Clinical and research laboratories ask us for an upright refrigerator that keeps reagents and samples, in closed containers, at a steady temperature.
We want a solid-door cabinet on wheels and expect to sell 2,000 a year.

1. It holds any setting from +2 to +14 °C in rooms of +16 to +32 °C. If the controller fails, the contents must not freeze.
2. At least 500 L inside. Four shelves, adjustable in height, each carry 50 kg spread evenly, pushed in or drawn out to their stop. Microplates (127.76 × 85.48 mm) must stand steadily.
3. Parked, it fits a floor space 800 mm wide and 1,000 mm deep under a 2.4 m ceiling. Empty mass is at most 150 kg.
4. The door opens at least 105° and stays there, but shuts itself from any angle below 80°. The first pull is at most 60 N.
5. Empty, it must not tip at 10° in any direction, with the door in any position (IEC 61010-1). Foot brakes stop it rolling when the door is pulled.
6. The inside is wiped with 70% ethanol and rinsed with water. Shelves and the parts they slide on come out without tools.
7. A customer's own probe, up to 10 mm across on a 3 mm lead, can be passed into the chamber and the opening closed round the lead.
8. It runs on 230 V through an IEC C13 cord and draws at most 400 W. The refrigerant's warming potential is below 150; a flammable charge is at most 150 g.
9. The temperature alarm works for 12 hours without mains and also switches a volt-free contact. The door stays locked in a power cut.
10. The condenser can be cleaned from the front with the cabinet in place.

We build commercial refrigeration. Our shop cuts, folds, rolls, welds and coats sheet metal, machines parts, foams cabinets, and brazes and charges circuits. Regular suppliers cast, forge, stamp, mould plastics and rubber, extrude, wind springs, form wire and assemble electronics.

---

**What the brief asks of the structure**

I size each shelf for 590 N, about 60 kg, against the 50 kg asked. With 20 N of its own weight that puts 305 N on each side. Four such loads and a 145 kg cabinet make about 385 kg. By the usual rule that only three of four castors share the load, each would need a rating of 128 kg, and 150 kg castors would do. But an uneven floor can leave nearly all of it on two diagonal castors. With the door wide open and the front castors trailing away from its hinges, the front one on the hinge side then bears up to 57%, about 220 kg. So the castors are rated for 250 kg.

**Where the cold is made**

1. *Cooling unit on the roof.* Under the chamber it would lower the centre of gravity. But it needs 278 mm of height, and the top shelf's deck would rise from 1,474 to 1,752 mm, too high to load safely. The price is stability, so the compressor stands on the left, opposite the door hinges. Even so, the empty cabinet would tip at an estimated 10.1° with the door at 90° and the front castors trailing back, almost no margin over the 10° asked. A 12 kg steel ballast plate, 640 × 120 × 20 mm, is therefore bolted to the castor bars under the base, close to the rear castors.

2. *Evaporator outside the chamber.* A coil 150 mm high under the ceiling would cost 533 × 709 × 150 mm, or 57 L. I put it in a foam housing on the roof, joined to the chamber by two 260 × 60 mm ducts. Two fans draw air up through ceiling slots and push it down behind a rear baffle.

3. *Walls of 81 mm polyurethane foam.* With 5.5 m² of wall, 0.023 W/m K and 30 K across it, the leak is 0.023 × 5.5 × 30 / 0.081 = 47 W, before gasket, fans and the door's thinner foam (71 mm). A 50 mm wall would leak 76 W. The room inside is 533 × 1,544 × 709 mm, or 583 L.

4. *Propane circuit.* Its warming potential is about 3. An inverter compressor follows the load. A separate capillary thermostat, with its phial in the return air, breaks the compressor's live core whatever the control board does.

5. *Air and water above the roof.* Room air enters the cover's front slots, crosses the condenser and leaves behind a partition. The front row has 201 cm² open, against 184 cm² in the two fans' rings. Defrost water runs from a pan, set below the housing's air openings, to a tray warmed by the discharge line. Power supply, relay and thermostat stand 45 mm above the deck; the tray's rim is at 30 mm.

**A door that shuts itself close under the fascia**

6. *Spring and cam, no rising hinge.* The spring gives 394 N with the door shut and 563 N with it open. The cam moves 12 mm in 92° (1.61 rad), so the closing torque is 394 × 12 / 1.61 = 2.9 N m, rising to 4.2 N m, before friction. A rising hinge under a door of roughly 20 kg would need 24 mm of lift for 2.9 N m. Only 8 mm lies between door and fascia. Past the ramp the cross pin rides on a flat and the door stays; a stop acts at 120°.

7. *The closer is a cartridge.* Shaft, cam, spring and nut draw upward out of a foamed-in square tube once the top bracket and the top bearing are unscrewed. Foamed in whole, a broken spring would scrap the door.

8. *Bottom hinge.* A 4 mm S355 angle, 70 mm wide, carries the door 35 mm from its upright leg: 196 N × 35 mm / 187 mm³ = 37 MPa. Two 19 mm screw slots leave 32 mm of that leg, which sees 80 MPa, still far below 355 MPa.

9. *Magnetic gasket.* It is squeezed from 13.5 to 12 mm and presses into a groove by hand.

**Shelves that come out by hand**

10. *Wire shelves.* Deck wires at 23 mm pitch put at least three under a microplate. A cross bar takes a third of the load: 197 N × 503 mm / 8 = 12.4 N m, or 246 MPa in 8 mm wire, below S355's 355 MPa. Drawn out 175 mm, the frame's side wire sees 49 N at 205 mm, or 200 MPa.

11. *Rails hooked into slotted uprights.* Telescopic slides would trap dirt in their ball tracks. A stainless channel with two bayonet tongues lifts off. The worst tongue, with the shelf drawn out, carries 255 N: 16 MPa in shear. Slots are 27 mm apart, with one step of 54 mm where lower and upper uprights meet.

**Reaching probe, battery and condenser**

12. *A fascia that lifts.* Two friction hinges of 4 N m hold it against about 2.4 N m of weight. Behind it are the condenser's face, the alarm battery and a 12 mm probe port through the roof, whose plug is grooved for a 3 mm lead.

13. *A bistable lock.* It takes current only to move, so it stays shut without mains.

**How it is made at 2,000 a year**

- Sides, door skin and uprights: roll formed, so each keeps one section throughout; holes and slots are punched first, in the flat. White steel parts are powder coated.
- Liner sides, floor and ceiling, roof, deck, fascia and covers: cut or punched, then folded. Holes stay clear of bends.
- Rails: stamped, at 16,000 a year.
- Hinge plates and brackets: laser cut and zinc plated.
- Ballast plate: sawn from 120 × 20 mm flat bar, drilled and zinc plated.
- Pans: drawn in one stroke, with round corners.
- Breaker strips, door frame and gasket: extruded and mitred.
- Caps, sleeves, plugs and closer head: injection moulded, with draft.
- Closer cam: investment cast and hardened, because its helical ramps are awkward to mill.
- Shelves: bent wire, resistance welded, then coated.
- Evaporator housing: moulded foam.
- Bought: compressor, fans, castors, lock, display, thermostat, heater, power supply, battery, sensors and fasteners.

**Order of assembly**

1. Weld the liner and uprights; push on the breaker strips.
2. Add ducts and tapped bars, close the shell round them, and foam in a supporting mould.
3. Bolt on the castors, then the ballast plate.
4. Braze the circuit and build the whole cooling unit on its deck at the bench; test it there.
5. Lower the unit onto the roof; fit battery, partition, inlet, lock and baffle.
6. Foam the door, drop in the greased closer, screw on its head and press in the gasket.
7. Screw on the bottom hinge, stand the door on its pin, and screw down the top bracket.
8. Fit cover, fascia, rails, shelves and plugs.

**Check against the brief**

1. Temperature range: to be tested. Frost protection: not shown yet. The phial feels the return air, not the colder air off the coil, and the control board also drives the fans. The thermostat's setting must be worked out for both, fans stopped included, then tested.
2. Room: met, 583 L. Shelf load: met by calculation, in and drawn out, but the joint in the frame's rear wire is to be tested; a cross bar sags about 8 mm at 590 N. Height adjustment and microplates: met.
3. Space: met with the front castors straight, 697 mm wide, about 875 mm deep over display and inlet screws, and 2,139 mm high. The raised fascia reaches about 2,205 mm. Mass: 145 kg as drawn, 12 kg of it ballast, which leaves 5 kg; paint, mastic and the sheets' thickness tolerance must be added up before release, and the cabinet is to be weighed.
4. Door angle: met, 120°. Self-closing: the ramp covers 92°; friction is to be tested. First pull: estimated 45 N, to be tested.
5. Tipping: estimated limit 11.5° at worst, to be tested. The centre of mass is about 1,080 mm up. With the door at 90° and the front castors trailing back, it lies 233 mm behind the front wheels: 12.2°. With the door at 120° and the front castors trailing away from the hinges, it lies 220 mm inside the wheels on the hinge side: 11.5°. Brakes: estimated 160 N for the pair, to be tested.
6. Cleaning: met for the stainless liner, floor drain, and lift-out shelves and rails, but open for the drain's ABS sleeve: its stopper stretches it, and ethanol can crack stressed ABS. It must pass a soak with the stopper in, or be moulded in polypropylene, flame-treated so that the foam bonds to it. The floor is flat outside the drain's shallow dish, so the last water has to be wiped toward it; the welded uprights are wiped in place. Bleach must be kept off the liner.
7. Probe: met, 12 mm bore.
8. Power: met, 250 W compressor plus 50 W supply is 300 W; the 80 W heater runs only with the compressor off. Refrigerant: met. Charge: to be confirmed when the circuit is filled.
9. Alarm: a battery aged to 80% gives 1.76 Ah / 0.108 A = 16 h at the estimated draw; to be tested. Contact: its socket is wired to the board, but the relay isn't in the model yet; its coil must be counted in that draw. Lock: met, the bolt stays 13 mm deep in the door without current.
10. Condenser access: met, the raised fascia bares its whole 258 × 144 mm face in the partition's window, but for the door switch's 3 mm lead, which crosses about 100 mm in front of it.

Other trade-offs: the cabinet is too tall to pass a 2.1 m doorway upright. A front castor turned outward puts its pedal 57 mm beyond the side; with both turned out the width is 811 mm, over the 800 mm allowed, so the cabinet must be rolled straight into its place. Steering alone cannot turn both out: the rear castors are fixed, so the front ones trail to the same side and the width stays within 697 + 57 = 754 mm.

design.py (build123d, millimetres) builds the pieces and their assembly, and ends with product, the parts list, where each made piece names the folder of its shop programs. Its other words: bodies: what moves as one, the first standing still; joins: how the copies of a body hold; joints: a tree, each at 0 in the pose drawn; after: joints that move first; holds_by: the pair that keeps a setting, or hand, or load; lifts_off: kept on by its weight, or free to be pulled out; loose: taken away before the rest moves; stops: copies that meet at the end of a range; followers: pushed along until they touch; springs: their two ends; cables: drawn only; order: each copy with the way it comes from, and how far; show: about six seconds of the product at work; along: threaded on before the wire is fixed; bends: pressed aside as the other moves; in_place: wound, tied or threaded where it sits; carries: the load of its use; yearly: how many are made in a year; spec: the ratings, loads, sizes and flows of such a product. Part 1 of 3:

FILE: design.py
"""Upright laboratory refrigerator with a solid, self-closing door and the cooling unit on its roof."""
from collections import namedtuple
from math import cos, hypot, radians, sin, sqrt, tan

from build123d import *


# Cabinet: its front face lies at y = 0
WIDTH, DEPTH, TOP = 697, 795, 2133
BASE, ROOF = 145, 1855
SHEET, BEND, LAP = 0.6, 1, 20  # skin gauge, inside radius and laps
OPEN_W, OPEN_H, ROOM = 533, 1544, 712
BREAKER, LINER_FRONT, LINER_LAP, RIM, COVE = 41.5, 3, 5, 12, 2
X, IX, MID = WIDTH / 2, OPEN_W / 2, (BASE + ROOF) / 2
FLOOR, CEILING = MID - OPEN_H / 2, MID + OPEN_H / 2
WALL = FLOOR - BASE
COVER_T = 1
DRAIN_Y, DISH_D, DISH_H = 162, 48, 1.5
PORT, PORT_D, SLEEVE_D, SLEEVE_END, SLEEVE_L = (80, 36), 12, 19, 17.4, 84  # probe port through the roof, behind the fascia
SHANK, LEAD_D = 11.6, 3  # of the stoppers
DUCT_W, DUCT_D, DUCT_T, DUCTS = 260, 60, 1.5, (440, 676)  # air ducts through the roof
CONDUIT_D, CONDUIT_T, CONDUITS = 10, 1, [(-254, 58), (-254, 682)]  # for lamp and probe leads
UPSTAND = 16  # of ducts and conduits above the roof
FILL_D, BLEED_D = 25, 2  # the foam goes in and the air out
VENT_L, VENT_W, VENT_PITCH = 50, 8, 12
CLEAR, M5_CLEAR, M6_CLEAR, NUT_D, NUT_H, CLINCH_D = 5, 5.6, 6.6, 16, 6, 5.4

# Castors: plate 100 x 80, holes 80 x 60
TRACK, AXLES, WHEEL_D, WHEEL_W, TRAIL = 582, (54, 735), 100, 32, 38
PEDAL_AT, PEDAL_TRAVEL, PLATE_T, BAR_T = (0, -42, 106), 10, 5, 8
BALLAST, BALLAST_Y = (640, 120, 20), 622  # under the base, close to the rear castors

# Brake latch, from the pedal's pivot: the pedal's tail passes the crest of a sprung bolt at half travel
PEDAL_T, PEDAL_PIN, TAIL_L, TAIL_W, SHOE_D, SHOE_ANGLE = 3, 6, 30, 30, 6, 14
LATCH_W, LATCH_L, LATCH_PLAY, LATCH_WALL, FLANK = 10, 18, 0.2, 2, radians(35)
LATCH_SPRING_D, LATCH_WIRE, LATCH_FREE, LATCH_FITTED, LATCH_RATE = 9.6, 1.6, 31.5, 24, 15.3
TAIL = (Rot(-PEDAL_TRAVEL / 2, 0, 0) * Pos(0, TAIL_L)).position
NOSE = TAIL.Y + TAIL.Z * tan(FLANK) + PEDAL_T / 2 / cos(FLANK)
LATCH_AT, LATCH_HEEL, LATCH_SEAT = [Pos(PEDAL_AT) * Pos(0, NOSE + y) for y in (0, LATCH_L, LATCH_L + LATCH_FITTED)]

# Shelving
UPRIGHT_L, UPRIGHT_W, UPRIGHT_H, UPRIGHT_T = 690, 24, 8, 1
UPRIGHT_Z, SLOTS, PITCH, SLOT_L, SLOT_W = 244, 25, 27, 12, 10
NOTCH_AT, NOTCH_L, NOTCH_W = -10, 4, 4.5  # each slot's bayonet notch
RAIL_L, RAIL_H, RAIL_T, RAIL_Y, LEDGE = 640, 26, 1.5, 364, 14
TAB_L, TAB_H = 10, 7  # the shelf's stops
HOOK_SPAN, HOOK_AT, HOOK_W, HOOK_L, HOOK_H = 590, 6, 11, 9, 2.7
SHELF_W, SHELF_D, SHELF_Y, SHELF_SLOTS = 503, 656, 342, (8, 21, 33, 45)
ROD, TRUSS_ROD, WIRE, WIRES, WIRE_PITCH, SET_DOWN = 8, 5, 2.5, 20, 23, 0.04
DRAW = SHELF_Y - SHELF_D / 6 - ROD / 2 - (RAIL_Y - RAIL_L / 2 + TAB_L)  # until the front cross bar meets the tabs
BAFFLE_W, BAFFLE_Y, BAFFLE_Z, BAFFLE_T = 487, 690, (1270, 1741), 0.8
PROBE_Z, PROBE_D, PROBE_CLIPS = 1728, 6, (-231, -198)

OPEN, DOOR_STOP = 115, 120
DOOR_Z, GASKET, DOOR_T, LIP, FRAME_W = (155, 1845), 12, 60, 22, 66
FRONT = -GASKET - DOOR_T
SQUEEZE = 1.5  # the shut door takes this off the gasket's free height
PIVOT = (326.5, -43)
CAP_H, CAP_T, GROOVE, PANEL_INSET = 7, 2.5, 50, 13
MAGNET_W, MAGNET_T, MAGNET_SHORT = 10, 3, 2  # the strips end short of the mitres, which are welded
PIN_D, PIN_PLAY, BUSH_D, BUSH_L, BUSH_FLANGE = 12, 0.1, 18, 16, 2
BUSH_CLOSES = 0.1  # its bore narrows as it is pressed in, and the bottom pin is that much thinner
HINGE_FOOT, ANGLE_X, SEAT_Z = 113, 304, 145.5
HINGE_T, HINGE_X, HINGE_Z, HINGE_PITCH = 4, 291.5, 156.5, 29.5  # screws just above the castor bars
STOP_R, STOP_T, SQUARE = 24, 6, 9
CLOSER_W, CLOSER_T, CAM_H, CROWN, CAM_TOP, CAM_RISE, CAM_ANGLE, CROSS_PIN = 30, 1.5, 42, 20, 1800, 12, 92, 6
SPRING_D, SPRING_WIRE, SPRING_COILS, SPRING_FREE, SPRING_FITTED = 25, 4, 20, 152, 112
SPRING_Z = CAM_TOP - CAM_H - SPRING_FITTED
SHAFT_L, JOURNAL_L, SQUARE_L, THREAD_L, THRUST_T, PLUG_H = 245, 32, 4.5, 40, 4, 8
CLOSER_Z = ROOF - SHAFT_L - 1.5 - PLUG_H  # without its screw the shaft stands on the plug, its square still in the bracket
CLOSER_L, HEAD_SCREW = DOOR_Z[1] - CLOSER_Z, (-28, 0)
BOLT, BOLT_D, BOLT_Z, BOLT_LIFT, SWITCH = (-287, -40), 9, 1832, 15, (0, -40)

# Fascia
FASCIA_Z, FASCIA_T, BEZEL, BEZEL_T, SCREEN, SCREEN_Z, FLAP_X = 1853, 0.8, 100, 2, (49, 37), 1924, 282
KNUCKLE, LEAF_HOLE, BACKING_T, LEDGE_T = (-4, TOP + 1.5), (15, 17), 4, 2

# Cooling unit and electrics: the compressor stands on the left and offsets the open door
DECK_H, DECK_T, DECK_X, DECK_Y = 12, 1.5, 333, (100, 750)
DECK = ROOF + DECK_H
COIL_L, COIL_H, TUBE_PITCH, PLENUM, SHROUD_T, FAN = 258, 150, 36, 66, 1, 120
FIN_T, FIN_FLANGE, FIN_PITCH = 0.2, 12, 3
TUBE, TUBE_T, LINE, LINE_T, LINE_R, MOUTH, SOCKET = 8, 0.8, 6.35, 0.7, 13, 150, 8
CAPILLARY, CAPILLARY_T, DRIER_D, DRIER_L, CLIP_H = 2, 0.65, 19, 120, 5
TUB_W, TUB_D, TUB_Y, COIL_ROOM, TUB_FOOT, LID_T = 460, 388, 558, (382, 308), (420, 344), 40
PAN, PAN_Z, PAN_Y, TRAY, TRAY_Y, DISH_T = (370, 144, 12), 1936, 560, (370, 110, 30), 290, 0.8
SILL, DRAIN_X, AIR_STOP_T = PAN_Z + 16, 160, 12  # the pan is sunk below the mouths of both ducts
OVERFLOW = Vector(DRAIN_X, TRAY_Y + TRAY[1] / 2, DECK + 21), Vector(DRAIN_X, DEPTH - SHEET, DECK + 12)
CONDENSER, EVAPORATOR = Vector(0, 120, DECK + COIL_H / 2), Vector(0, 536, PAN_Z + DISH_T + COIL_H / 2)
HEATER = (0, -60)
TUBES = [(c * TUBE_PITCH, r * TUBE_PITCH) for c in (-0.5, 0.5) for r in (-1.5, -0.5, 0.5, 1.5)]
LIQUID, HOT, FEED, VAPOUR = [coil + (SOCKET - MOUTH, *TUBES[k]) for coil in (CONDENSER, EVAPORATOR) for k in (3, 7)]
PARTING, LID_TOP = FEED.Z, EVAPORATOR.Z + COIL_H / 2 + LID_T
COMPRESSOR, OUTLET, INTAKE = Vector(-250, 235, DECK + 12), (90, 70, 70), (-30, 120, 117)
GAS, BACK = COMPRESSOR + OUTLET, COMPRESSOR + INTAKE
LAGGING_X, CAPILLARY_X, LOOP_Y, RUN_Y = BACK.X - CAPILLARY / 2, -318, 255, 108
STAY_T, STAY_H = 2, LIQUID.Z - DRIER_D / 2 - CLIP_H - DECK
BOARD, BOARD_AT = (120, 110, 1.6), Vector(246, 170, DECK - DECK_T + 8)
BATTERY, BATTERY_AT, TERMINALS = (103, 46, 70), Vector(225, 32, ROOF), [(-31, -6), (31, -6)]  # in the cool air behind the fascia
BRIDGE, BRIDGE_H = (280, 72), 45  # the mains parts stand above the tray's rim
BRIDGE_AT = Vector(292, 400, DECK)
SUPPLY_AT, RELAY_AT, THERMOSTAT_AT, EARTH_AT = [BRIDGE_AT + (0, y, BRIDGE_H) for y in (-62, 35, 85, 124)]
SUPPLY, RELAY, THERMOSTAT = (110, 60, 32), (34, 30, 28), (34, 36, 36)
INLET_AT = Vector(290, DEPTH - SHEET, 1950)
ALARM_AT = INLET_AT + (0, 0, 70)
AIR_SENSOR, COIL_SENSOR, BULB_AT = Vector(150, DUCTS[0], SILL), EVAPORATOR + (COIL_L / 2 + 2, 0, 0), Vector(60, 478, SILL)
TUB_LEADS = {"air": (455, 3), "bulb": (478, 2), "coil": (528, 3), "heater": (548, 6), "fans": (611, 6)}  # y, diameter
PARTITION_Y, GROMMET_D = 82.5, 20
GROMMET_AT = Vector(240, PARTITION_Y, 1985)
PLUGS = {name: (-40 + 16 * k, y) for y, row in ((-48, ("lock", "lamp", "condenser fans", "evaporator fans", "inverter", "alarm")),
         (48, ("supply", "battery", "door", "air", "coil", "probe"))) for k, name in enumerate(row)} | {"display": (48, 12), "defrost": (48, -8)}

# Places: z points from the work toward a screw's head
TO_FRONT, TO_BACK, DOWN, ALONG_X = Rot(90, 0, 0), Rot(-90, 0, 0), Rot(180, 0, 0), Rot(0, 90, 0)
TO_LEFT, ABOUT, SIDES = Rot(0, -90, 0), Rot(0, 0, 180), (-1, 1)
DOOR = Pos(*PIVOT) * Rot(0, 0, OPEN) * Pos(*PIVOT).inverse()
LONG = [Pos(0, 0, MID) * Rot(0, a, 0) * Pos(IX, 0) for a in (180, 0)]
SHORT = [Pos(0, 0, MID) * Rot(0, a, 0) * Pos(OPEN_H / 2, 0) for a in (90, 270)]
CASTORS = [Pos(s * TRACK / 2, y) for y in AXLES for s in SIDES]
CASTOR_HOLES = [Pos(30 * i, 40 * j) for i in SIDES for j in SIDES]
BALLAST_HOLES = [Pos(s * TRACK / 2, BALLAST_Y + 30 * j) for s in SIDES for j in SIDES]
HINGE_ROW = [Pos(k * HINGE_PITCH, 0) for k in (-1, 0, 1)]
LOW_HINGES = [Pos(s * HINGE_X, 0, HINGE_Z) * TO_FRONT for s in SIDES]
TOP_HINGES = [Pos(s * PIVOT[0], 43, ROOF) * Rot(0, 0, 90) for s in SIDES]
BLANKS = [LOW_HINGES[0] * p for p in HINGE_ROW[:2]] + [Pos(-322, 0, 1842) * TO_FRONT]
ANGLE_SCREWS = [Pos(ANGLE_X + x, -2 * HINGE_T, z) * TO_FRONT for x, z in ((-21, 126), (0, 120.5), (21, 126))]
STOP_PIN = Pos(PIVOT[0] - STOP_R, PIVOT[1], SEAT_Z)
STOP_SCREWS = [(-130, 0), (-200, 0)]
BAFFLE_SCREWS = [Pos(s * 234, BAFFLE_Y, 1292) * TO_FRONT for s in SIDES]
CLIPS = [Pos(x, BAFFLE_Y, PROBE_Z) * TO_FRONT for x in PROBE_CLIPS]
SLEEVES = [Pos(0, DRAIN_Y, FLOOR - DISH_H), Pos(*PORT, ROOF)]
FILLS = [Pos(0, DEPTH - SHEET, MID + s * 400) * TO_BACK for s in SIDES]
DOOR_FILL = Pos(0, PIVOT[1], DOOR_Z[0]) * DOWN
HANG = 0.05 - NOTCH_AT - HOOK_W / 2  # a rail's middle under its slot's pitch line
RAIL_Z = [UPRIGHT_Z + UPRIGHT_L / 2 + (k - SLOTS // 2) * PITCH - HANG for k in SHELF_SLOTS]
UPRIGHTS = [Plane((s * (IX - UPRIGHT_H), RAIL_Y + j * HOOK_SPAN / 2, UPRIGHT_Z + k * (SLOTS + 1) * PITCH), (0, 0, 1), (s, 0, 0)).location
            for s in SIDES for j in SIDES for k in (0, 1)]
RAILS = [Plane((s * (IX - UPRIGHT_H), RAIL_Y, z), (0, 0, 1), (-s, 0, 0)).location for z in RAIL_Z for s in SIDES]
SHELVES = [Pos(0, SHELF_Y, z - RAIL_H / 2 + RAIL_T + ROD / 2) for z in RAIL_Z]
COILS = [Pos(CONDENSER), Pos(EVAPORATOR)]
FANS = [coil * Pos(s * (FAN / 2 + 1), PLENUM + SHROUD_T) * TO_BACK for coil in COILS for s in SIDES]
FAN_HOLES = [Pos(52.5 * i, 52.5 * j) for i in SIDES for j in SIDES]
HAIRPINS = [Pos(0, i * TUBE_PITCH / 2, j * TUBE_PITCH) * ABOUT for i in SIDES for j in SIDES]
RETURNS = [Pos(0, i * TUBE_PITCH / 2) * ABOUT for i in SIDES] + [Pos(0, 0, -1.5 * TUBE_PITCH) * ABOUT * TO_FRONT]
FEET = [Pos(35 * i, 85 * j) for i in SIDES for j in SIDES]
MOUNTS = [Pos(COMPRESSOR.X, COMPRESSOR.Y, DECK) * p for p in FEET]
BOARD_HOLES = [(i * (BOARD[0] / 2 - 5), j * (BOARD[1] / 2 - 5)) for i in SIDES for j in SIDES]
FLAP_HINGES = [Pos(s * FLAP_X, *KNUCKLE) for s in SIDES]
BACKINGS = [Pos(0, KNUCKLE[0] + s * LEAF_HOLE[1], TOP - t) for s, t in zip(SIDES, (FASCIA_T, COVER_T))]
BACKING_HOLES = [Pos(s * FLAP_X + i * LEAF_HOLE[0], 0) for s in SIDES for i in SIDES]
EARTH_TABS = {"Left side": Pos(SHEET - X, 760, 1920) * ALONG_X, "Right side": Pos(X - SHEET, 620, 1920) * TO_LEFT, "Roof": Pos(310, 778, ROOF),
              "Back": Pos(250, DEPTH - 2 * SHEET, 1985) * TO_FRONT, "Top cover": Pos(320, 600, TOP - COVER_T) * DOWN}
CABLE_CLIPS = [Pos(297, 680, DECK + 8) * Rot(0, 0, 90), Pos(200, 780, ROOF + 8), Pos(-200, 780, ROOF + 8)]
STAYS = [Pos(-193, LIQUID.Y, DECK), Pos(LAGGING_X, 590, DECK) * Rot(0, 0, 90)]
CAPILLARY_CLIPS = [Pos(CAPILLARY_X, y, DECK) * Rot(0, 0, 90) for y in (125, 350)]
SADDLES = [Pos(60, GAS.Y, DECK + DISH_T), Pos(-40, LOOP_Y, DECK + DISH_T), Pos(-115, RUN_Y, DECK + COIL_H), Pos(BULB_AT)]
MAINS = {SUPPLY: Pos(SUPPLY_AT) * Rot(0, 0, 90), RELAY: Pos(RELAY_AT), THERMOSTAT: Pos(THERMOSTAT_AT)}
STRAP_Y, STRAP_T, BOX_W, EARS = 640, 1, 132, 9
FUSE_AT = BATTERY_AT + (0, 12, BATTERY[2] + 0.3 + STRAP_T)
SCREWS = {
    "baffle": [Pos(x, 620, CEILING - BAFFLE_T) * DOWN for x in (-215, 0, 215)],
    "lock": [Pos(x, -20, ROOF) * DOWN for x in (-298, -255)],
    "ledge": [Pos(x, 10, ROOF + LEDGE_T) for x in (-290, -220, 0)],
    "fascia": [h * Pos(s * LEAF_HOLE[0], -LEAF_HOLE[1], 0.5) for h in FLAP_HINGES for s in SIDES],
    "hinges": [h * Pos(s * LEAF_HOLE[0], LEAF_HOLE[1], 0.5) for h in FLAP_HINGES for s in SIDES],
    "cover front": [Pos(s * (X - LAP), 0, TOP - 12) * TO_FRONT for s in SIDES],
    "cover back": [Pos(0, DEPTH - SHEET, TOP - 12) * TO_BACK],
    "corners": [Pos(s * (X - 12), DEPTH, TOP - 12) * TO_BACK for s in SIDES],
    "laps": [Pos(s * (X - 12), DEPTH, 1990) * TO_BACK for s in SIDES],
    "cover top": [Pos(0, PARTITION_Y + 11, TOP)],
    "partition": [Pos(s * 200, PARTITION_Y - 11, ROOF + SHEET) for s in SIDES],
    "deck": [Pos(s * 270, y, ROOF + DECK_T) for s in SIDES for y in (DECK_Y[0] - EARS, DECK_Y[1] + EARS)],
    "shroud": [Pos(s * 60, CONDENSER.Y + PLENUM + 11, DECK - DECK_T) * DOWN for s in SIDES],
    "stays": [at * Pos(0, 25, STAY_T) for at in STAYS],
    "strap": [Pos(s * (TUB_W / 2 + STRAP_T + EARS), STRAP_Y, DECK + STRAP_T) for s in SIDES],
    "box": [Pos(BOARD_AT.X + s * (BOX_W / 2 + STRAP_T + EARS), BOARD_AT.Y, DECK + STRAP_T) for s in SIDES],
    "battery": [Pos(BATTERY_AT + (s * (BATTERY[0] / 2 + 0.5 + STRAP_T + EARS), 0, STRAP_T)) for s in SIDES],
    "bridge": [Pos(BRIDGE_AT + (0, s * (BRIDGE[0] / 2 + STRAP_T + EARS), STRAP_T)) for s in SIDES],
    "mains": [at * Pos(s * (size[0] / 2 + 7), 0, 2) for size, at in MAINS.items() for s in SIDES],
}
INLET_SCREWS = [Pos(INLET_AT + (s * 20, 3, 0)) * TO_BACK for s in SIDES]
NUTS = {sheet: [at * Pos(0, 0, -t - clamped) * DOWN for name, clamped in held.items() for at in SCREWS[name]] for sheet, t, held in (
    ("Roof", SHEET, {"ledge": LEDGE_T, "partition": SHEET, "deck": DECK_T, "battery": STRAP_T}),
    ("Back", SHEET, {"laps": SHEET}),
    ("Top cover", COVER_T, {"cover front": SHEET, "cover back": SHEET, "corners": 2 * SHEET}),
    ("Air partition", SHEET, {"cover top": COVER_T}),
    ("Mains bridge", STRAP_T, {"mains": 2}),
    ("Deck", DECK_T, {"stays": STAY_T, "box": STRAP_T, "strap": STRAP_T, "bridge": STRAP_T}))}
SHROUD_NUTS = [at * Pos(0, 0, -DECK_T - SHROUD_T) * DOWN for at in SCREWS["shroud"]]
LINER_NUTS = [at * Pos(0, 0, -SHEET - BAFFLE_T) * DOWN for at in SCREWS["baffle"]]

CUT = Mode.SUBTRACT
Flange = namedtuple("Flange", "height foot span radius", defaults=(0, None, None))


# Features
def block(x0, x1, y0, y1, z0, z1, mode=Mode.ADD):
    with Locations((x0, y0, z0)):
        Box(x1 - x0, y1 - y0, z1 - z0, align=Align.MIN, mode=mode)


def post(d, z0, z1, at=(0, 0), mode=Mode.ADD):
    with Locations((*at, (z0 + z1) / 2)):
        Cylinder(d / 2, abs(z1 - z0), mode=mode)


def holes(places, d, reach=12):
    with Locations(*places):
        Cylinder(d / 2, 2 * reach, mode=CUT)


def vents(plane, rows, count):
    with BuildSketch(plane) as slots:
        with Locations(*[(0, y) for y in rows]), GridLocations(VENT_PITCH, 0, count, 1):
            SlotOverall(VENT_L, VENT_W, rotation=90)
    extrude(slots.sketch, 2, both=True, mode=CUT)


def turned(*profile):
    with BuildPart() as p:
        with BuildSketch(Plane.XZ):
            Polygon(*profile, align=None)
        revolve(axis=Axis.Z)
    return p.part


def pipe(d, length, wall=0):
    with BuildPart() as p:
        post(d, 0, length)
        if wall:
            post(d - 2 * wall, 0, length, mode=CUT)
    return p.part


def section(middle, t, r):
    """Cross-section of a folded sheet along its middle line."""
    with BuildSketch() as s:
        with BuildLine():
            FilletPolyline(*middle, radius=r + t / 2)
        trace(line_width=t)
    return s.sketch


def folded(plane, size, t, r=BEND, **flanges):
    """A sheet on a plane, within its outside size (x0, x1, y0, y1), with flanges to the west, east, south or north."""
    ways = {"west": (-1, 0), "east": (1, 0), "south": (0, -1), "north": (0, 1)}
    back = {side: (f.radius or r) + t for side, f in flanges.items()}
    flat = [edge - sum(ways[side]) * back.get(side, 0) for edge, side in zip(size, ways)]
    with BuildPart() as p:
        block(*flat, 0, t)
        for edge, (side, (i, j)) in zip(size, ways.items()):
            if f := flanges.get(side):
                a, b = f.span or (flat[2:] if i else flat[:2])
                tip = f.height if f.height > 0 else f.height + t
                knee = tip - t / 2 if f.height > 0 else tip + t / 2
                leg = [(-t / 2, knee), (f.foot, knee)] if f.foot else [(-t / 2, tip)]
                with BuildSketch(Plane((edge, (a + b) / 2) if i else ((a + b) / 2, edge), (i, j, 0), (j, -i, 0))):
                    add(section([(-back[side] - 1, t / 2), (-t / 2, t / 2), *leg], t, f.radius or r))
                extrude(amount=(b - a) / 2, both=True)
    return plane.location * p.part


def bent(points, d, r, wall=0):
    """Wire or tube through its corner points."""
    with BuildPart() as p:
        with BuildLine() as path:
            FilletPolyline(*points, radius=r)
        with BuildSketch(Plane(points[0], z_dir=Vector(points[1]) - Vector(points[0]))):
            Circle(d / 2)
            if wall:
                Circle(d / 2 - wall, mode=CUT)
        sweep(path=path.wire())
    return p.part


def mitred(length, outline, *hollows):
    """A strip of a frame; x runs outward from the edge of the cabinet's opening."""
    with BuildPart() as p:
        with BuildSketch():
            Polygon(*outline, align=None)
            for hollow in hollows:
                Polygon(*hollow, align=None, mode=CUT)
        extrude(amount=length, both=True)
        for s in SIDES:
            split(bisect_by=Plane((0, 0, s * length / 2), z_dir=(1, 0, -s)))
    return p.part


# Cabinet
def make_side(s):
    with BuildPart() as p:
        add(folded(Plane.YZ.offset(s * (X - SHEET / 2) - SHEET / 2), (0, DEPTH, BASE, TOP), SHEET,
                   west=Flange(-s * (X - IX - BREAKER)), east=Flange(-s * LAP)))
        block(6 - X, X - 6, 0, SHEET, ROOF, ROOF + 15, CUT)  # for the top hinge bracket
        holes([LOW_HINGES[1] * h for h in HINGE_ROW] if s > 0 else BLANKS, M5_CLEAR)
        holes(SCREWS["cover front"] + SCREWS["corners"] + SCREWS["laps"], CLEAR)
    return p.part


def shell_pan(z, up):
    lap, front = Flange(up * LAP), IX + BREAKER - 0.3
    return folded(Plane.XY.offset(z), (SHEET - X, X - SHEET, 0, DEPTH - 2 * SHEET), SHEET,
                  west=lap, east=lap, north=lap, south=Flange(up * (WALL - BREAKER), span=(-front, front)))


def make_base():
    with BuildPart() as p:
        add(shell_pan(BASE, 1))
        holes([Pos(0, 0, BASE) * c * h for c in CASTORS for h in CASTOR_HOLES], 9, 2)
        holes([Pos(0, 0, BASE) * h for h in BALLAST_HOLES], 9, 2)
        holes([LOW_HINGES[1] * h for h in HINGE_ROW] + BLANKS, M5_CLEAR)
        holes([(0, DRAIN_Y, BASE)], SLEEVE_END + 0.2)
    return p.part


def make_roof():
    with BuildPart() as p:
        add(shell_pan(ROOF - SHEET, -1))
        with Locations(*[(0, y, ROOF) for y in DUCTS]):
            Box(DUCT_W + 0.4, DUCT_D + 0.4, 4, mode=CUT)
        holes(SLEEVES[1:], SLEEVE_D + 0.4)
        holes([(*at, ROOF) for at in CONDUITS], CONDUIT_D + 0.2)
        holes([hinge * h for hinge in TOP_HINGES for h in HINGE_ROW], M5_CLEAR)
        holes(NUTS["Roof"], CLEAR)
    return p.part


def make_back():
    with BuildPart() as p:
        block(2 - X, X - 2, DEPTH - 2 * SHEET, DEPTH - SHEET, BASE, TOP)
        vents(Plane.XZ.offset(-DEPTH), [2080], 50)
        holes(FILLS, FILL_D)
        holes([Pos(s * (X - 40), DEPTH, z) * TO_BACK for s in SIDES for z in (BASE + 40, ROOF - 40)], BLEED_D)
        holes([Pos(OVERFLOW[1]) * TO_BACK], CONDUIT_D + 0.4)
        holes(INLET_SCREWS + SCREWS["cover back"] + SCREWS["corners"] + SCREWS["laps"], CLEAR)
        holes([Pos(ALARM_AT) * TO_BACK], 12.4)
        with Locations(INLET_AT):
            Box(28, 4, 32, mode=CUT)
    return p.part


def make_liner_side():
    with BuildPart() as p:
        add(folded(Plane.YZ, (LINER_FRONT, ROOM + 2 * SHEET, -OPEN_H / 2, OPEN_H / 2), SHEET, east=Flange(-LAP)))
    return p.part


def make_liner_back():
    with BuildPart() as p:
        block(BEND - IX, IX - BEND, ROOM, ROOM + SHEET, FLOOR, CEILING)
    return p.part


def liner_pan(z, up):
    rim = Flange(up * RIM, span=(LINER_FRONT + LINER_LAP + 1, ROOM - COVE - SHEET))
    return folded(Plane.XY.offset(z), (-IX, IX, LINER_FRONT, ROOM), SHEET, COVE, west=rim, east=rim, north=Flange(up * RIM))


def make_liner_floor():
    with BuildPart() as p:
        add(liner_pan(FLOOR - SHEET, 1))
        for z, mode in ((FLOOR - SHEET, Mode.ADD), (FLOOR, CUT)):  # the dish round the drain
            with Locations((0, DRAIN_Y, z - DISH_H / 2)):
                Cone(DISH_D / 2, DISH_D / 2 + DISH_H, DISH_H, mode=mode)
        holes(SLEEVES[:1], SLEEVE_D + 0.4)
    return p.part


def make_liner_ceiling():
    with BuildPart() as p:
        add(liner_pan(CEILING, -1))
        vents(Plane.XY.offset(CEILING), DUCTS[:1], DUCT_W // VENT_PITCH)
        with Locations((0, DUCTS[1], CEILING)):  # open behind the baffle's hood
            Box(DUCT_W - 2 * DUCT_T, DUCT_D - 2 * DUCT_T, 4, mode=CUT)
        holes([(*PORT, CEILING)], SLEEVE_END + 0.2)
        holes([(*at, CEILING) for at in CONDUITS], CONDUIT_D + 0.2)
        holes(LINER_NUTS, CLEAR)
    return p.part


BREAKER_SECTION = [[(-1.8, 0), (BREAKER, 0), (BREAKER, SHEET), (BREAKER + 8, SHEET), (BREAKER + 8, 2.4), (2.6, 2.4), (2.6, 16),
                    (SHEET, 16), (SHEET, LINER_FRONT), (-0.3, LINER_FRONT), (-0.3, LINER_FRONT + LINER_LAP - 1.5),
                    (-1, LINER_FRONT + LINER_LAP), (-1.8, LINER_FRONT + LINER_LAP)]]


def make_breaker(length):
    return mitred(length, *BREAKER_SECTION)


def make_castor_bar():
    with BuildPart() as p:
        block(-42, 42, SHEET + PLATE_T, AXLES[1] + 52, 0, BAR_T)
        holes([Pos(0, y) * h for y in AXLES for h in CASTOR_HOLES], 8)
        holes([Pos(0, BALLAST_Y + 30 * j) for j in SIDES], 8)
        with BuildSketch(), Locations((0, 300)):  # saves weight
            SlotOverall(290, 48, rotation=90)
        extrude(amount=BAR_T, mode=CUT)
    return p.part


def make_ballast_plate():  # keeps the empty cabinet from tipping when its door is open
    with BuildPart() as p:
        with Locations((0, BALLAST_Y, BASE - BALLAST[2] / 2)):
            Box(*BALLAST)
        holes([Pos(0, 0, BASE) * h for h in BALLAST_HOLES], 9, BALLAST[2] + 4)
    return p.part


def make_tapped_plate():
    with BuildPart() as p:
        block(-38, 38, -8, 8, -SHEET - PLATE_T, -SHEET)
        holes(HINGE_ROW, 5)
    return p.part


def make_duct():
    with BuildPart() as p:
        with BuildSketch():
            Rectangle(DUCT_W, DUCT_D)
            Rectangle(DUCT_W - 2 * DUCT_T, DUCT_D - 2 * DUCT_T, mode=CUT)
        extrude(amount=WALL - SHEET + UPSTAND)
    return p.part


def make_conduit():
    return pipe(CONDUIT_D, 2 + WALL + UPSTAND, CONDUIT_T)


def make_sleeve():
    draft, flange = (SLEEVE_D - SLEEVE_END) / 2, DISH_D / 2 - 1
    return turned((PORT_D / 2, DISH_H), (PORT_D / 2 + draft, -SLEEVE_L), (SLEEVE_D / 2 - draft, -SLEEVE_L), (SLEEVE_D / 2, 0),
                  (flange, 0), (flange, DISH_H))


def plug_body(*inside):
    r, rib = SHANK / 2, PORT_D / 2 + 0.35  # only two thin ribs are squeezed in the sleeve's bore
    return turned(*inside, (r, -8), (rib, -7.4), (rib, -7), (r, -6), (r, -4.4), (rib, -3.4), (rib, -3), (r, -2), (r, 0),
                  (10, 0), (12, 1.5), (12, 3), (0, 3))


def make_drain_stopper():
    return plug_body((0, 0), (4.1, 0), (4.3, -8))


def make_port_stopper():  # a lead lies in its groove and bends the skin at the groove's end aside
    with BuildPart() as p:
        add(plug_body((0, -8)))
        with BuildSketch(Plane.XY.offset(3)), Locations((-6, 0)):  # pull tab
            SlotOverall(16, 3, rotation=90)
        extrude(amount=14, taper=1)
        with BuildSketch(Plane.XY.offset(3)), Locations((7, 0)):
            SlotCenterToCenter(14, LEAD_D + 0.2)
        extrude(amount=-10.3, taper=1, mode=CUT)
    return p.part


def foamed(core, pieces):
    """Foam fills the room that the pieces leave."""
    with BuildPart() as p:
        add(core)
        for piece in pieces:
            add(piece, mode=CUT)
    return p.solids().sort_by(SortBy.VOLUME)[-1]


def make_cabinet_foam():  # rigid polyurethane
    with BuildPart() as p:
        block(SHEET - X, X - SHEET, SHEET, DEPTH - 2 * SHEET, BASE + SHEET, ROOF - SHEET)
        chamfer(p.edges(), 2)
        block(-IX - SHEET, IX + SHEET, 0, ROOM + SHEET, FLOOR - SHEET, CEILING + SHEET, CUT)
        with Locations(*[(0, y, ROOF - WALL / 2) for y in DUCTS]):
            Box(DUCT_W, DUCT_D, WALL, mode=CUT)
        holes([(*at, ROOF) for at in CONDUITS], CONDUIT_D, WALL)
        holes(NUTS["Roof"] + LINER_NUTS, NUT_D, 8)  # capped while foaming
        holes(BLANKS[2:], 8, 5)
        post(DISH_D + 2 * DISH_H, FLOOR - SHEET - DISH_H, FLOOR, (0, DRAIN_Y), CUT)
    return foamed(p.part, [shell_pan(BASE, 1), shell_pan(ROOF - SHEET, -1), *[at * make_sleeve() for at in SLEEVES],
                           *[at * piece for at in LONG for piece in (make_breaker(OPEN_H), make_liner_side())],
                           *[at * make_breaker(OPEN_W) for at in SHORT],
                           *[at * make_tapped_plate() for at in LOW_HINGES + TOP_HINGES],
                           *[at * h * DOWN * pipe(6, 14) for at in LOW_HINGES + TOP_HINGES for h in HINGE_ROW],
                           *[Pos(s * TRACK / 2, 0, BASE + SHEET) * make_castor_bar() for s in SIDES],
                           *[Pos(0, 0, BASE) * c * h * pipe(9, 14) for c in CASTORS for h in CASTOR_HOLES],
                           *[Pos(0, 0, BASE) * h * pipe(9, 14) for h in BALLAST_HOLES]])


def make_top_cover():
    lap = Flange(-LAP)
    with BuildPart() as p:
        add(folded(Plane.XY.offset(TOP - COVER_T), (SHEET - X, X - SHEET, SHEET, DEPTH - 2 * SHEET), COVER_T, west=lap, east=lap, south=lap, north=lap))
        vents(Plane.XY.offset(TOP), [55, 260, 325], 52)
        holes(NUTS["Top cover"] + SCREWS["hinges"] + SCREWS["cover top"], CLEAR)
    return p.part


def make_fascia():
    end = Flange(FRONT, radius=4)
    with BuildPart() as p:
        add(folded(Plane.XZ.offset(-FRONT - FASCIA_T), (-X, X, FASCIA_Z, TOP), FASCIA_T,
                   west=end, east=end, north=Flange(FRONT - 2 * KNUCKLE[0]), south=Flange(-12)))
        with Locations((0, FRONT, SCREEN_Z)):
            Box(SCREEN[0] + 4, 4, SCREEN[1] + 4, mode=CUT)
        holes(SCREWS["fascia"], CLEAR)
    return p.part


def make_hinge_backing():  # spreads the friction hinges' torque over the sheet's width
    with BuildPart() as p:
        block(-320, 320, -10, 10, -BACKING_T, 0)
        holes(BACKING_HOLES, 4)
    return p.part


def make_bezel():
    with BuildPart() as p:
        with BuildSketch():
            RectangleRounded(BEZEL, BEZEL, 1.5)
            Rectangle(SCREEN[0] + 0.6, SCREEN[1] + 0.6, mode=CUT)
        extrude(amount=BEZEL_T)
    return p.part


def make_lock_ledge():
    with BuildPart() as p:
        block(-307, 20, -56, 50, ROOF, ROOF + LEDGE_T)
        holes(SCREWS["ledge"] + SCREWS["lock"], CLEAR)
        holes([(*BOLT, ROOF)], BOLT_D + 1)
        holes([(*SWITCH, ROOF)], 6.2)
    return p.part


# Interior
SLOT = [(NOTCH_AT + x, y - SLOT_W / 2) for x, y in (
    (0, 0), (NOTCH_L + SLOT_L, 0), (NOTCH_L + SLOT_L, SLOT_W), (NOTCH_L, SLOT_W), (NOTCH_L, NOTCH_W), (0, NOTCH_W))]
SLOT_ROW = [UPRIGHT_L / 2 + (k - SLOTS // 2) * PITCH for k in range(SLOTS)]
HOOKS = [(0, HOOK_AT + s * HOOK_SPAN / 2) for s in SIDES]


def make_upright():
    leg = Flange(UPRIGHT_H, foot=10)
    with BuildPart() as p:
        add(folded(Plane.XY, (0, UPRIGHT_L, -UPRIGHT_W / 2, UPRIGHT_W / 2), UPRIGHT_T, south=leg, north=leg))
        with BuildSketch(), Locations(*[(x, 0) for x in SLOT_ROW]):
            Polygon(*SLOT, align=None)
        extrude(amount=UPRIGHT_T, mode=CUT)
    return p.part


def make_rail():
    """Its two tongues slide lengthwise behind the uprights' faces, then drop into the notches and bear on edge."""
    root, middle = -HOOK_L / 2, RAIL_T / 2
    tongue = [(root - 2, middle), (root, middle), (root + HOOK_H, middle - HOOK_H), (-root - HOOK_H * (sqrt(2) - 1), middle - HOOK_H)]
    web, top = (-RAIL_H / 2, RAIL_H / 2), Flange(12)
    with BuildPart() as p:
        add(folded(Plane.XY, (*web, -RAIL_L / 2, RAIL_L / 2), RAIL_T, RAIL_T, west=Flange(LEDGE), east=top))
        for y in (-RAIL_L / 2, RAIL_L / 2 - TAB_L):  # the shelf stops at these tabs, and is lifted over them to come out
            add(folded(Plane.XY, (*web, y, y + TAB_L), RAIL_T, RAIL_T, west=Flange(LEDGE + 3.5, foot=-RAIL_T - TAB_H), east=top))
        for x, y in HOOKS:
            block(x - HOOK_W / 2, x + HOOK_W / 2, y + root, y - root, 0, RAIL_T, CUT)
            with BuildSketch(Plane.YZ.offset(x)), Locations((y, 0)):
                add(section(tongue, RAIL_T, RAIL_T / 2))
            extrude(amount=HOOK_W / 2 - 0.05, both=True)
    return p.part


def both_ways(half):
    return [(-x, y, z) for x, y, z in reversed(half) if x] + half


UNDER, TRUSS_R = -(ROD + TRUSS_ROD) / 2, 8
PEAK = UNDER + TRUSS_R * (sqrt(2) - 1)  # the notch's crest touches the frame
SHELF_FRAME = both_ways([(SHELF_W / 2, -SHELF_D / 2, 0), (SHELF_W / 2, SHELF_D / 2, 0), (0.05, SHELF_D / 2, 0)]), ROD, 12
TRUSS = both_ways([(0, 0, PEAK), (PEAK + 19, 0, -19), (206 - UNDER, 0, -19), (225, 0, UNDER), (239, 0, UNDER)]), TRUSS_ROD, TRUSS_R
GUARD = both_ways([(226, 0, 39), (226, 0, ROD / 2)]), TRUSS_ROD, TRUSS_R
WIRE_PLACES = [x * Pos(0, SHELF_D / 2 + 2, (ROD + WIRE) / 2 - SET_DOWN) * TO_FRONT for x in GridLocations(WIRE_PITCH, 0, WIRES, 1)]


def make_shelf_frame():
    return bent(*SHELF_FRAME)


def make_shelf_truss():
    return bent(*TRUSS)


def make_shelf_guard():
    return bent(*GUARD)


def make_shelf_bar():
    return pipe(ROD, SHELF_W - ROD)


def make_shelf_wire():
    return pipe(WIRE, SHELF_D + 4)


def make_baffle():
    side, y, z = Flange(BAFFLE_Y - ROOM), BAFFLE_Y + BAFFLE_T / 2, CEILING - BAFFLE_T / 2
    with BuildPart() as p:
        add(folded(Plane.XZ.offset(-BAFFLE_Y - BAFFLE_T), (-BAFFLE_W / 2, BAFFLE_W / 2, BAFFLE_Z[0], BAFFLE_Z[1] - 5), BAFFLE_T,
                   west=side, east=side))
        with BuildSketch(Plane.YZ):  # the hood under the cold duct
            add(section([(y, BAFFLE_Z[1] - 8), (y, BAFFLE_Z[1]), (632, z), (610, z)], BAFFLE_T, BEND))
        extrude(amount=BAFFLE_W / 2 - BEND - BAFFLE_T, both=True)
        holes(SCREWS["baffle"], CLEAR)
        holes(BAFFLE_SCREWS, M6_CLEAR)
        holes(CLIPS, 5)
    return p.part


# Door
GRIP_X, FOLD = -IX - FRAME_W, -7
BREATHER, BREATHER_D = Pos(GROOVE + 6, FOLD) * ALONG_X, 2  # lets the air chamber breathe outward
FRAME_SECTION = [[(-24.5, 0), (-22.5, 0), (-22.5, 2), (-16, 2), (-16, 0), (-14, 0), (-14, 2), (-6.5, 2), (-6.5, -9), (36, -9), (36, -14),
                  (GROOVE - 5.5, -14), (GROOVE - 5.5, -20), (GROOVE + 5.5, -20), (GROOVE + 5.5, -14), (FRAME_W, -14), (FRAME_W, -GASKET),
                  (GROOVE + 2, -GASKET), (GROOVE + 2, -13.5), (GROOVE + 3.5, -13.5), (GROOVE + 3.5, -18), (GROOVE - 3.5, -18),
                  (GROOVE - 3.5, -13.5), (GROOVE - 2, -13.5), (GROOVE - 2, -GASKET), (38, -GASKET), (38, -7), (-4.5, -7), (-4.5, 4), (-24.5, 4)]]
GASKET_SECTION = [[(GROOVE + s * u, y) for s in (1, -1) for u, y in half[::s]] for half in (
    [(0.6, -17.5), (3, -14), (3, -13.5), (2.4, -13.5), (0.8, -15.9), (0.8, -13.2), (2, -12.8),  # dart with folding barbs
     (2, -GASKET), (12.5, -GASKET),  # foot
     (12.5, -11), (3.5, FOLD), (12.5, -3), (12.5, SQUEEZE)],  # bellows, 0.5 thick
    [(11.3, -11), (2.3, FOLD), (11.3, -3)],  # air chamber
    [(5.2, SQUEEZE - 4), (5.2, SQUEEZE - 0.7)])]  # magnet pocket
GASKET_SECTION += [[(GROOVE + u + du, SQUEEZE + y) for du, y in ((0, -3.8), (5.5, -3.8), (5.5, -0.8), (0, -0.8))] for u in (-11.5, 6)]


def door_plan(inset):
    """The door's outline seen from above, with the grip's lip at its free edge."""
    return [(GRIP_X - SHEET + inset, -GASKET - inset), (GRIP_X - SHEET + inset, FRONT + LIP - inset), (inset - X, FRONT + LIP - inset),
            (inset - X, FRONT + inset), (X - inset, FRONT + inset), (X - inset, -GASKET - inset)]


def door_inside(inset=0):
    with BuildSketch() as s:
        Polygon(*door_plan(SHEET + inset), align=None)
        fillet(s.vertices(), 1.5)
    return s.sketch


def make_door_skin():
    middle = door_plan(SHEET / 2)
    with BuildPart() as p:
        with BuildSketch(Plane.XY.offset(MID)):
            add(section([*middle, (-GRIP_X, middle[-1][1])], SHEET, BEND))
        extrude(amount=MID - DOOR_Z[0], both=True)
    return p.part


def make_door_cap(down):
    """The bottom cap opens upward from z = 0 (down = -1), the top cap downward."""
    way, inner = (0, 0, -down), Plane.XY.offset(-down * CAP_T)
    bosses = [(BOLT, BOLT_D + 3, 17.5, 15), (SWITCH, 10.2, 5.5, 3)] if down > 0 else [(PIVOT, BUSH_D + 0.4, 10, 10)]  # place, bore, height, depth
    bosses += [((PIVOT[0] + x, PIVOT[1] + y), 3.3, 17.5, 15) for x, y in ([HEAD_SCREW] if down > 0 else STOP_SCREWS)]
    with BuildPart() as p:
        extrude(door_inside(), CAP_H, dir=way)
        draft(p.faces().filter_by(Plane.XY, reverse=True), Plane(Plane.XY.origin, z_dir=way), 0.6)
        with BuildPart(mode=CUT) as hollow:
            extrude(inner * door_inside(CAP_T), CAP_H, dir=way)
            draft(hollow.faces().filter_by(Plane.XY, reverse=True), Plane(inner.origin, z_dir=way), -1)
        for at, bore, height, depth in bosses:
            with Locations(Plane(at, z_dir=way)):
                Cone(bore / 2 + 2.8, bore / 2 + 2.5, height, align=(Align.CENTER, Align.CENTER, Align.MIN))
                Cone(bore / 2, bore / 2 - depth / 100, depth, align=(Align.CENTER, Align.CENTER, Align.MIN), mode=CUT)
        if down > 0:
            with Locations(PIVOT):
                Box(CLOSER_W + 0.2, CLOSER_W + 0.2, 2 * CAP_H, mode=CUT)
            holes([(s * 200, PIVOT[1]) for s in SIDES], BLEED_D)
        else:
            holes([Pos(0, 0, -DOOR_Z[0]) * DOOR_FILL], FILL_D)
    return p.part


def make_door_frame(length):
    return mitred(length, *FRAME_SECTION)


def make_gasket(length):
    with BuildPart() as p:
        add(mitred(length, *GASKET_SECTION))
        holes([BREATHER], BREATHER_D, 6)
    return p.part


def make_magnet(length):
    face = SQUEEZE - 0.7
    outline = [(GROOVE + s * MAGNET_W / 2, y) for s in SIDES for y in (face - MAGNET_T, face)[::s]]
    return mitred(length - 2 * MAGNET_SHORT, outline)


def make_door_panel():
    with BuildPart() as p:
        block(PANEL_INSET - IX, IX - PANEL_INSET, -SHEET, 0, FLOOR + PANEL_INSET, CEILING - PANEL_INSET)
    return p.part


def make_door_foam():  # rigid polyurethane
    with BuildPart() as p:
        for inset, end in ((0, CAP_H), (1, CAP_T)):
            extrude(Pos(0, 0, MID) * door_inside(inset), MID - DOOR_Z[0] - end, both=True)
        block(GRIP_X, -GRIP_X, -14, 0, FLOOR - FRAME_W, CEILING + FRAME_W, CUT)
        for u, y in ((36, -9), (-6.5, -SHEET)):  # behind the frame's band and the panel
            block(-IX - u, IX + u, -14, y, FLOOR - u, CEILING + u)
        with Locations(PIVOT):
            block(-CLOSER_W / 2, CLOSER_W / 2, -CLOSER_W / 2, CLOSER_W / 2, CLOSER_Z - 3, DOOR_Z[1], CUT)
            post(BUSH_D + 1, DOOR_Z[0], DOOR_Z[0] + BUSH_L, mode=CUT)
    return foamed(p.part, [Pos(0, 0, DOOR_Z[0]) * make_door_cap(-1), Pos(0, 0, DOOR_Z[1]) * make_door_cap(1),
                           *[at * make_door_frame(OPEN_H) for at in LONG], *[at * make_door_frame(OPEN_W) for at in SHORT]])


# Hinges and closer
def make_hinge_plate():
    with BuildPart() as p:
        block(245, 342, -HINGE_T, 0, HINGE_FOOT, 164)
        fillet(p.edges().filter_by(Axis.Y), 2)
        with Locations(*[LOW_HINGES[1] * h * Pos(0, 0, HINGE_T) for h in HINGE_ROW]):
            CounterSinkHole(M5_CLEAR / 2, 5.6, counter_sink_angle=90)
        holes([*ANGLE_SCREWS, Pos(259, 0, 132) * TO_FRONT], M6_CLEAR)
        holes([Pos(x, 0, z) * TO_FRONT for x, z in ((252, 122), (252, 147), (277, HINGE_Z))], CLEAR)
    return p.part


def make_hinge_angle():
    with BuildPart() as p:
        add(folded(Plane.XY.offset(SEAT_Z - HINGE_T), (ANGLE_X - 35, ANGLE_X + 35, -58, -HINGE_T), HINGE_T, HINGE_T, north=Flange(HINGE_FOOT - SEAT_Z)))
        fillet(p.edges().filter_by(Axis.Z).group_by(Axis.Y)[0], 8)
        holes(ANGLE_SCREWS[1:2], M6_CLEAR)
        with BuildSketch(*ANGLE_SCREWS[::2]):
            SlotOverall(19, M6_CLEAR)
        extrude(amount=-HINGE_T, mode=CUT)
        holes([STOP_PIN], 6.2)
        holes([(*PIVOT, SEAT_Z)], 8.2)
    return p.part


def make_top_bracket():
    with BuildPart() as p:
        block(PIVOT[0] - 15, PIVOT[0] + 15, -57, 81, ROOF, ROOF + PLATE_T)
        fillet(p.edges().filter_by(Axis.Z), 6)
        holes([TOP_HINGES[1] * h for h in HINGE_ROW], M5_CLEAR)
        with Locations((*PIVOT, ROOF)):
            Box(SQUARE + 0.2, SQUARE + 0.2, 3 * PLATE_T, mode=CUT)
    return p.part


JOURNAL, COLLAR = (PIN_D - PIN_PLAY) / 2, DOOR_Z[0] - STOP_T - BUSH_FLANGE - SEAT_Z
LOW_JOURNAL = JOURNAL - BUSH_CLOSES / 2
PIN_PROFILE = [(LOW_JOURNAL - 1, 22), (LOW_JOURNAL, 21), (LOW_JOURNAL, COLLAR), (9.5, COLLAR), (9.5, 0), (4, 0), (4, -14), (3, -15)]
SEAT = BUSH_D / 2 + 0.045  # pressed into the stop plate's reamed hole; the door stands on its flange
BUSH_PROFILE = [(PIN_D / 2, -BUSH_FLANGE), (12, -BUSH_FLANGE), (12, 0), (SEAT, 0), (SEAT, BUSH_L - 2), (SEAT - 0.6, BUSH_L), (PIN_D / 2, BUSH_L)]
PIN_HOLE, PIN_SEAT = CAM_TOP + CROSS_PIN / 2 - ROOF, CROSS_PIN - 0.02


def make_hinge_pin():
    return turned((0, PIN_PROFILE[0][1]), *PIN_PROFILE, (0, PIN_PROFILE[-1][1]))


def make_bush():
    return turned(*BUSH_PROFILE)


def make_stop_plate():  # its long tail leads the stop's torque into the door
    with BuildPart() as p:
        with BuildSketch() as plan:
            Circle(STOP_R + 11.5)
            with Locations((X - PIVOT[0], -18)):
                Rectangle(80, 80, align=(Align.MAX, Align.MIN), mode=Mode.INTERSECT)
            Rectangle(10 - STOP_SCREWS[-1][0], 22, align=(Align.MAX, Align.CENTER))
            fillet(plan.vertices(), 3)
            with BuildLine(mode=Mode.PRIVATE):
                track = CenterArc((0, 0), STOP_R, 180 - DOOR_STOP + 0.6, DOOR_STOP + 5)
            SlotArc(track, 10.5, mode=CUT)
        extrude(amount=STOP_T)
        holes([(0, 0)], BUSH_D)
        holes(STOP_SCREWS, CLEAR)
    return p.part


def make_closer_head():  # the top bearing; with it unscrewed, the closer draws out of its tube
    across, wall, depth = CLOSER_W - 2 * CLOSER_T - 0.2, 2, 12
    with BuildPart() as p:
        with BuildSketch():
            RectangleRounded(across, across, 3)
        extrude(amount=-depth, taper=0.6)
        with BuildSketch(Plane.XY.offset(-depth)):  # cored out between four ribs
            RectangleRounded(across - 2 * wall, across - 2 * wall, 1)
            Circle(PIN_D / 2 + wall, mode=CUT)
            for angle in (0, 90):
                Rectangle(across, 1.4, rotation=angle, mode=CUT)
        extrude(amount=depth, taper=0.6, mode=CUT)
        with BuildSketch(), Locations((-10, 0)):
            RectangleRounded(CLOSER_W + 24, CLOSER_W + 4, 3)
        extrude(amount=BUSH_FLANGE)
        with BuildSketch(Plane.XY.offset(BUSH_FLANGE)):
            Circle(PIN_D / 2 + 0.025)
        extrude(amount=-depth - BUSH_FLANGE, taper=-0.55, mode=CUT)
        holes([HEAD_SCREW], CLEAR)
    return p.part


def make_closer_tube():
    with BuildPart() as p:
        with BuildSketch():
            Rectangle(CLOSER_W, CLOSER_W)
            Rectangle(CLOSER_W - 2 * CLOSER_T, CLOSER_W - 2 * CLOSER_T, mode=CUT)
        extrude(amount=CLOSER_L)
    return p.part


def make_tube_end():  # keeps the foam out of the closer and the grease in
    with BuildPart() as p:
        for half, z0, z1 in ((CLOSER_W / 2, -3, 0), (CLOSER_W / 2 - CLOSER_T + 0.04, 0, PLUG_H)):
            block(-half, half, -half, half, z0, z1)
    return p.part


def make_closer_spring():  # the coil's envelope
    return pipe(SPRING_D, SPRING_FITTED, SPRING_WIRE)

def make_closer_cam():  # two ramps shut the door, the flats between them hold it open; packed with MoS2 grease
    across, run, lead = CLOSER_W - 2 * CLOSER_T - 0.6, CAM_ANGLE + 35, CAM_RISE * 360 / CAM_ANGLE
    drop, climb = lead * run / 360, CAM_RISE / radians(CAM_ANGLE)
    track = [(r, -drop - CROSS_PIN / 2 * (hypot(1, climb / r) - 1)) for r in (6, 9, 13)]  # the pin bears on the ramp's whole width
    with BuildPart() as ramp:
        with BuildLine() as path:
            Helix(lead, drop + 2, 9, center=(0, 0, -drop), lefthand=True)
        with BuildSketch(Plane.XZ):
            with BuildLine():
                ThreePointArc(*track)
                Polyline(track[0], (track[0][0], 1), (track[-1][0], 1), track[-1])
            make_face()
        sweep(path=path.wire(), is_frenet=True)
    with BuildPart() as p:
        with BuildSketch(Plane.XY.offset(-CAM_H)):
            RectangleRounded(across, across, 2)
        extrude(amount=CAM_H - CROWN)
        post(25, -CROWN, 0)
        fillet(p.edges().filter_by_position(Axis.Z, -CROWN - 0.1, 0.1 - CROWN).filter_by(lambda e: e.is_closed), 0.6)
        post(PIN_D + 1, -CAM_H, 0, mode=CUT)
        with PolarLocations(0, 2, run - CAM_ANGLE):
            add(ramp.part, mode=CUT)
    return p.part


def make_closer_shaft():
    with BuildPart() as p:
        post(PIN_D, -SHAFT_L, -JOURNAL_L)
        post(2 * JOURNAL, -JOURNAL_L, SQUARE_L)
        chamfer(p.edges().sort_by(Axis.Z)[0], 1.2)
        chamfer(p.edges().sort_by(Axis.Z)[-1], 0.5)
        with BuildSketch():
            Circle(PIN_D)
            Rectangle(SQUARE, SQUARE, mode=CUT)
        extrude(amount=SQUARE_L, mode=CUT)
        post(5, SQUARE_L - 12.5, SQUARE_L, mode=CUT)
        post(4.2, SQUARE_L - 15, SQUARE_L, mode=CUT)
        holes([Pos(0, 0, PIN_HOLE) * ALONG_X], PIN_SEAT)
    return p.part


# Cooling unit
def make_deck():
    """Carries the whole unit, which is built and tested on it before it goes on the roof."""
    leg, skirt = Flange(-DECK_H, foot=16), Flange(-DECK_H)
    with BuildPart() as p:
        add(folded(Plane.XY.offset(DECK - DECK_T), (-DECK_X, DECK_X, *DECK_Y), DECK_T, DECK_T, south=leg, north=leg, west=skirt, east=skirt))
        with Locations((0, TUB_Y, DECK)):
            Box(TUB_FOOT[0] + 3, TUB_FOOT[1] + 3, 4, mode=CUT)
        holes(SCREWS["deck"], CLEAR, 3)
        holes(NUTS["Deck"] + SCREWS["shroud"] + CAPILLARY_CLIPS, CLEAR)
        holes(MOUNTS, 6)
        holes([(*CONDUITS[1], DECK)], CONDUIT_D + 6)
        holes([BOARD_AT + at for at in BOARD_HOLES], 4.2)
    return p.part


def make_pipe_stay():
    with BuildPart() as p:
        add(folded(Plane.XY.offset(STAY_H - STAY_T), (-10, 10, -13, 15), STAY_T, STAY_T, north=Flange(-STAY_H, foot=19)))
        holes([(0, 0, STAY_H), STAYS[0].inverse() * SCREWS["stays"][0]], CLEAR)
    return p.part


def make_partition():
    """Keeps the condenser's warm air from coming round to its intake."""
    lap = Flange(-LAP)
    with BuildPart() as p:
        add(folded(Plane.XZ.offset(-PARTITION_Y - SHEET), (2.5 - X, X - 2.5, ROOF, TOP - COVER_T), SHEET,
                   west=lap, east=lap, north=lap, south=Flange(LAP, span=(-300, 300))))
        with Locations((0, PARTITION_Y, CONDENSER.Z)):
            Box(COIL_L, 4, 4 * TUBE_PITCH, mode=CUT)
        holes([Pos(GROMMET_AT) * TO_FRONT], GROMMET_D)
        holes(SCREWS["partition"] + SCREWS["cover top"], CLEAR)
    return p.part


def make_shroud():
    half, cheek, own = COIL_L / 2 + 2, Flange(PLENUM + SHROUD_T + TUBE_PITCH), COILS[0].inverse()
    with BuildPart() as p:
        add(folded(Plane.XZ.offset(-PLENUM - SHROUD_T), (-half, half, -COIL_H / 2, COIL_H / 2), SHROUD_T,
                   west=cheek, east=cheek, north=cheek, south=Flange(-20)))
        holes([own * at for at in FANS[:2]], FAN - 4)
        holes([own * at * h for at in FANS[:2] for h in FAN_HOLES] + [own * at for at in SHROUD_NUTS], CLINCH_D)
        holes([Pos(0, *at) * ALONG_X for at in (*TUBES, HEATER)], TUBE, COIL_L)
    return p.part


def make_fins(tubes):  # a stack of single fins with a drawn collar at each tube, as one piece
    count, height = COIL_L // FIN_PITCH, 4 * TUBE_PITCH
    with BuildPart() as p:
        with Locations(*[(0, 0, k * FIN_PITCH) for k in range(count + 1)]):
            block(-TUBE_PITCH, TUBE_PITCH, -height / 2, height / 2, 0, FIN_T)
        with GridLocations(0, height - FIN_T, 1, 2):
            block(-FIN_FLANGE / 2, FIN_FLANGE / 2, -FIN_T / 2, FIN_T / 2, 0, COIL_L)
        with Locations(*tubes):
            post(TUBE + 2 * FIN_T, 0, COIL_L)
        holes(tubes, TUBE, COIL_L + 1)
    return p.part


def u_tube(mouth, crown, d, wall):
    r = TUBE_PITCH / 2
    with BuildPart() as p:
        with BuildLine(Plane.XZ):
            leg = Line((mouth, r), (crown, r))
            TangentArc((crown, r), (crown, -r), tangent=leg % 1)
            Line((crown, -r), (mouth, -r))
        with BuildSketch(Plane.YZ.offset(mouth)), Locations((0, r)):
            Circle(d / 2)
            Circle(d / 2 - wall, mode=CUT)
        sweep()
    return p.part


HAIRPIN = MOUTH, -COIL_L / 2 - 10, TUBE, TUBE_T
RETURN_BEND = MOUTH - SOCKET, MOUTH + 8, LINE, LINE_T
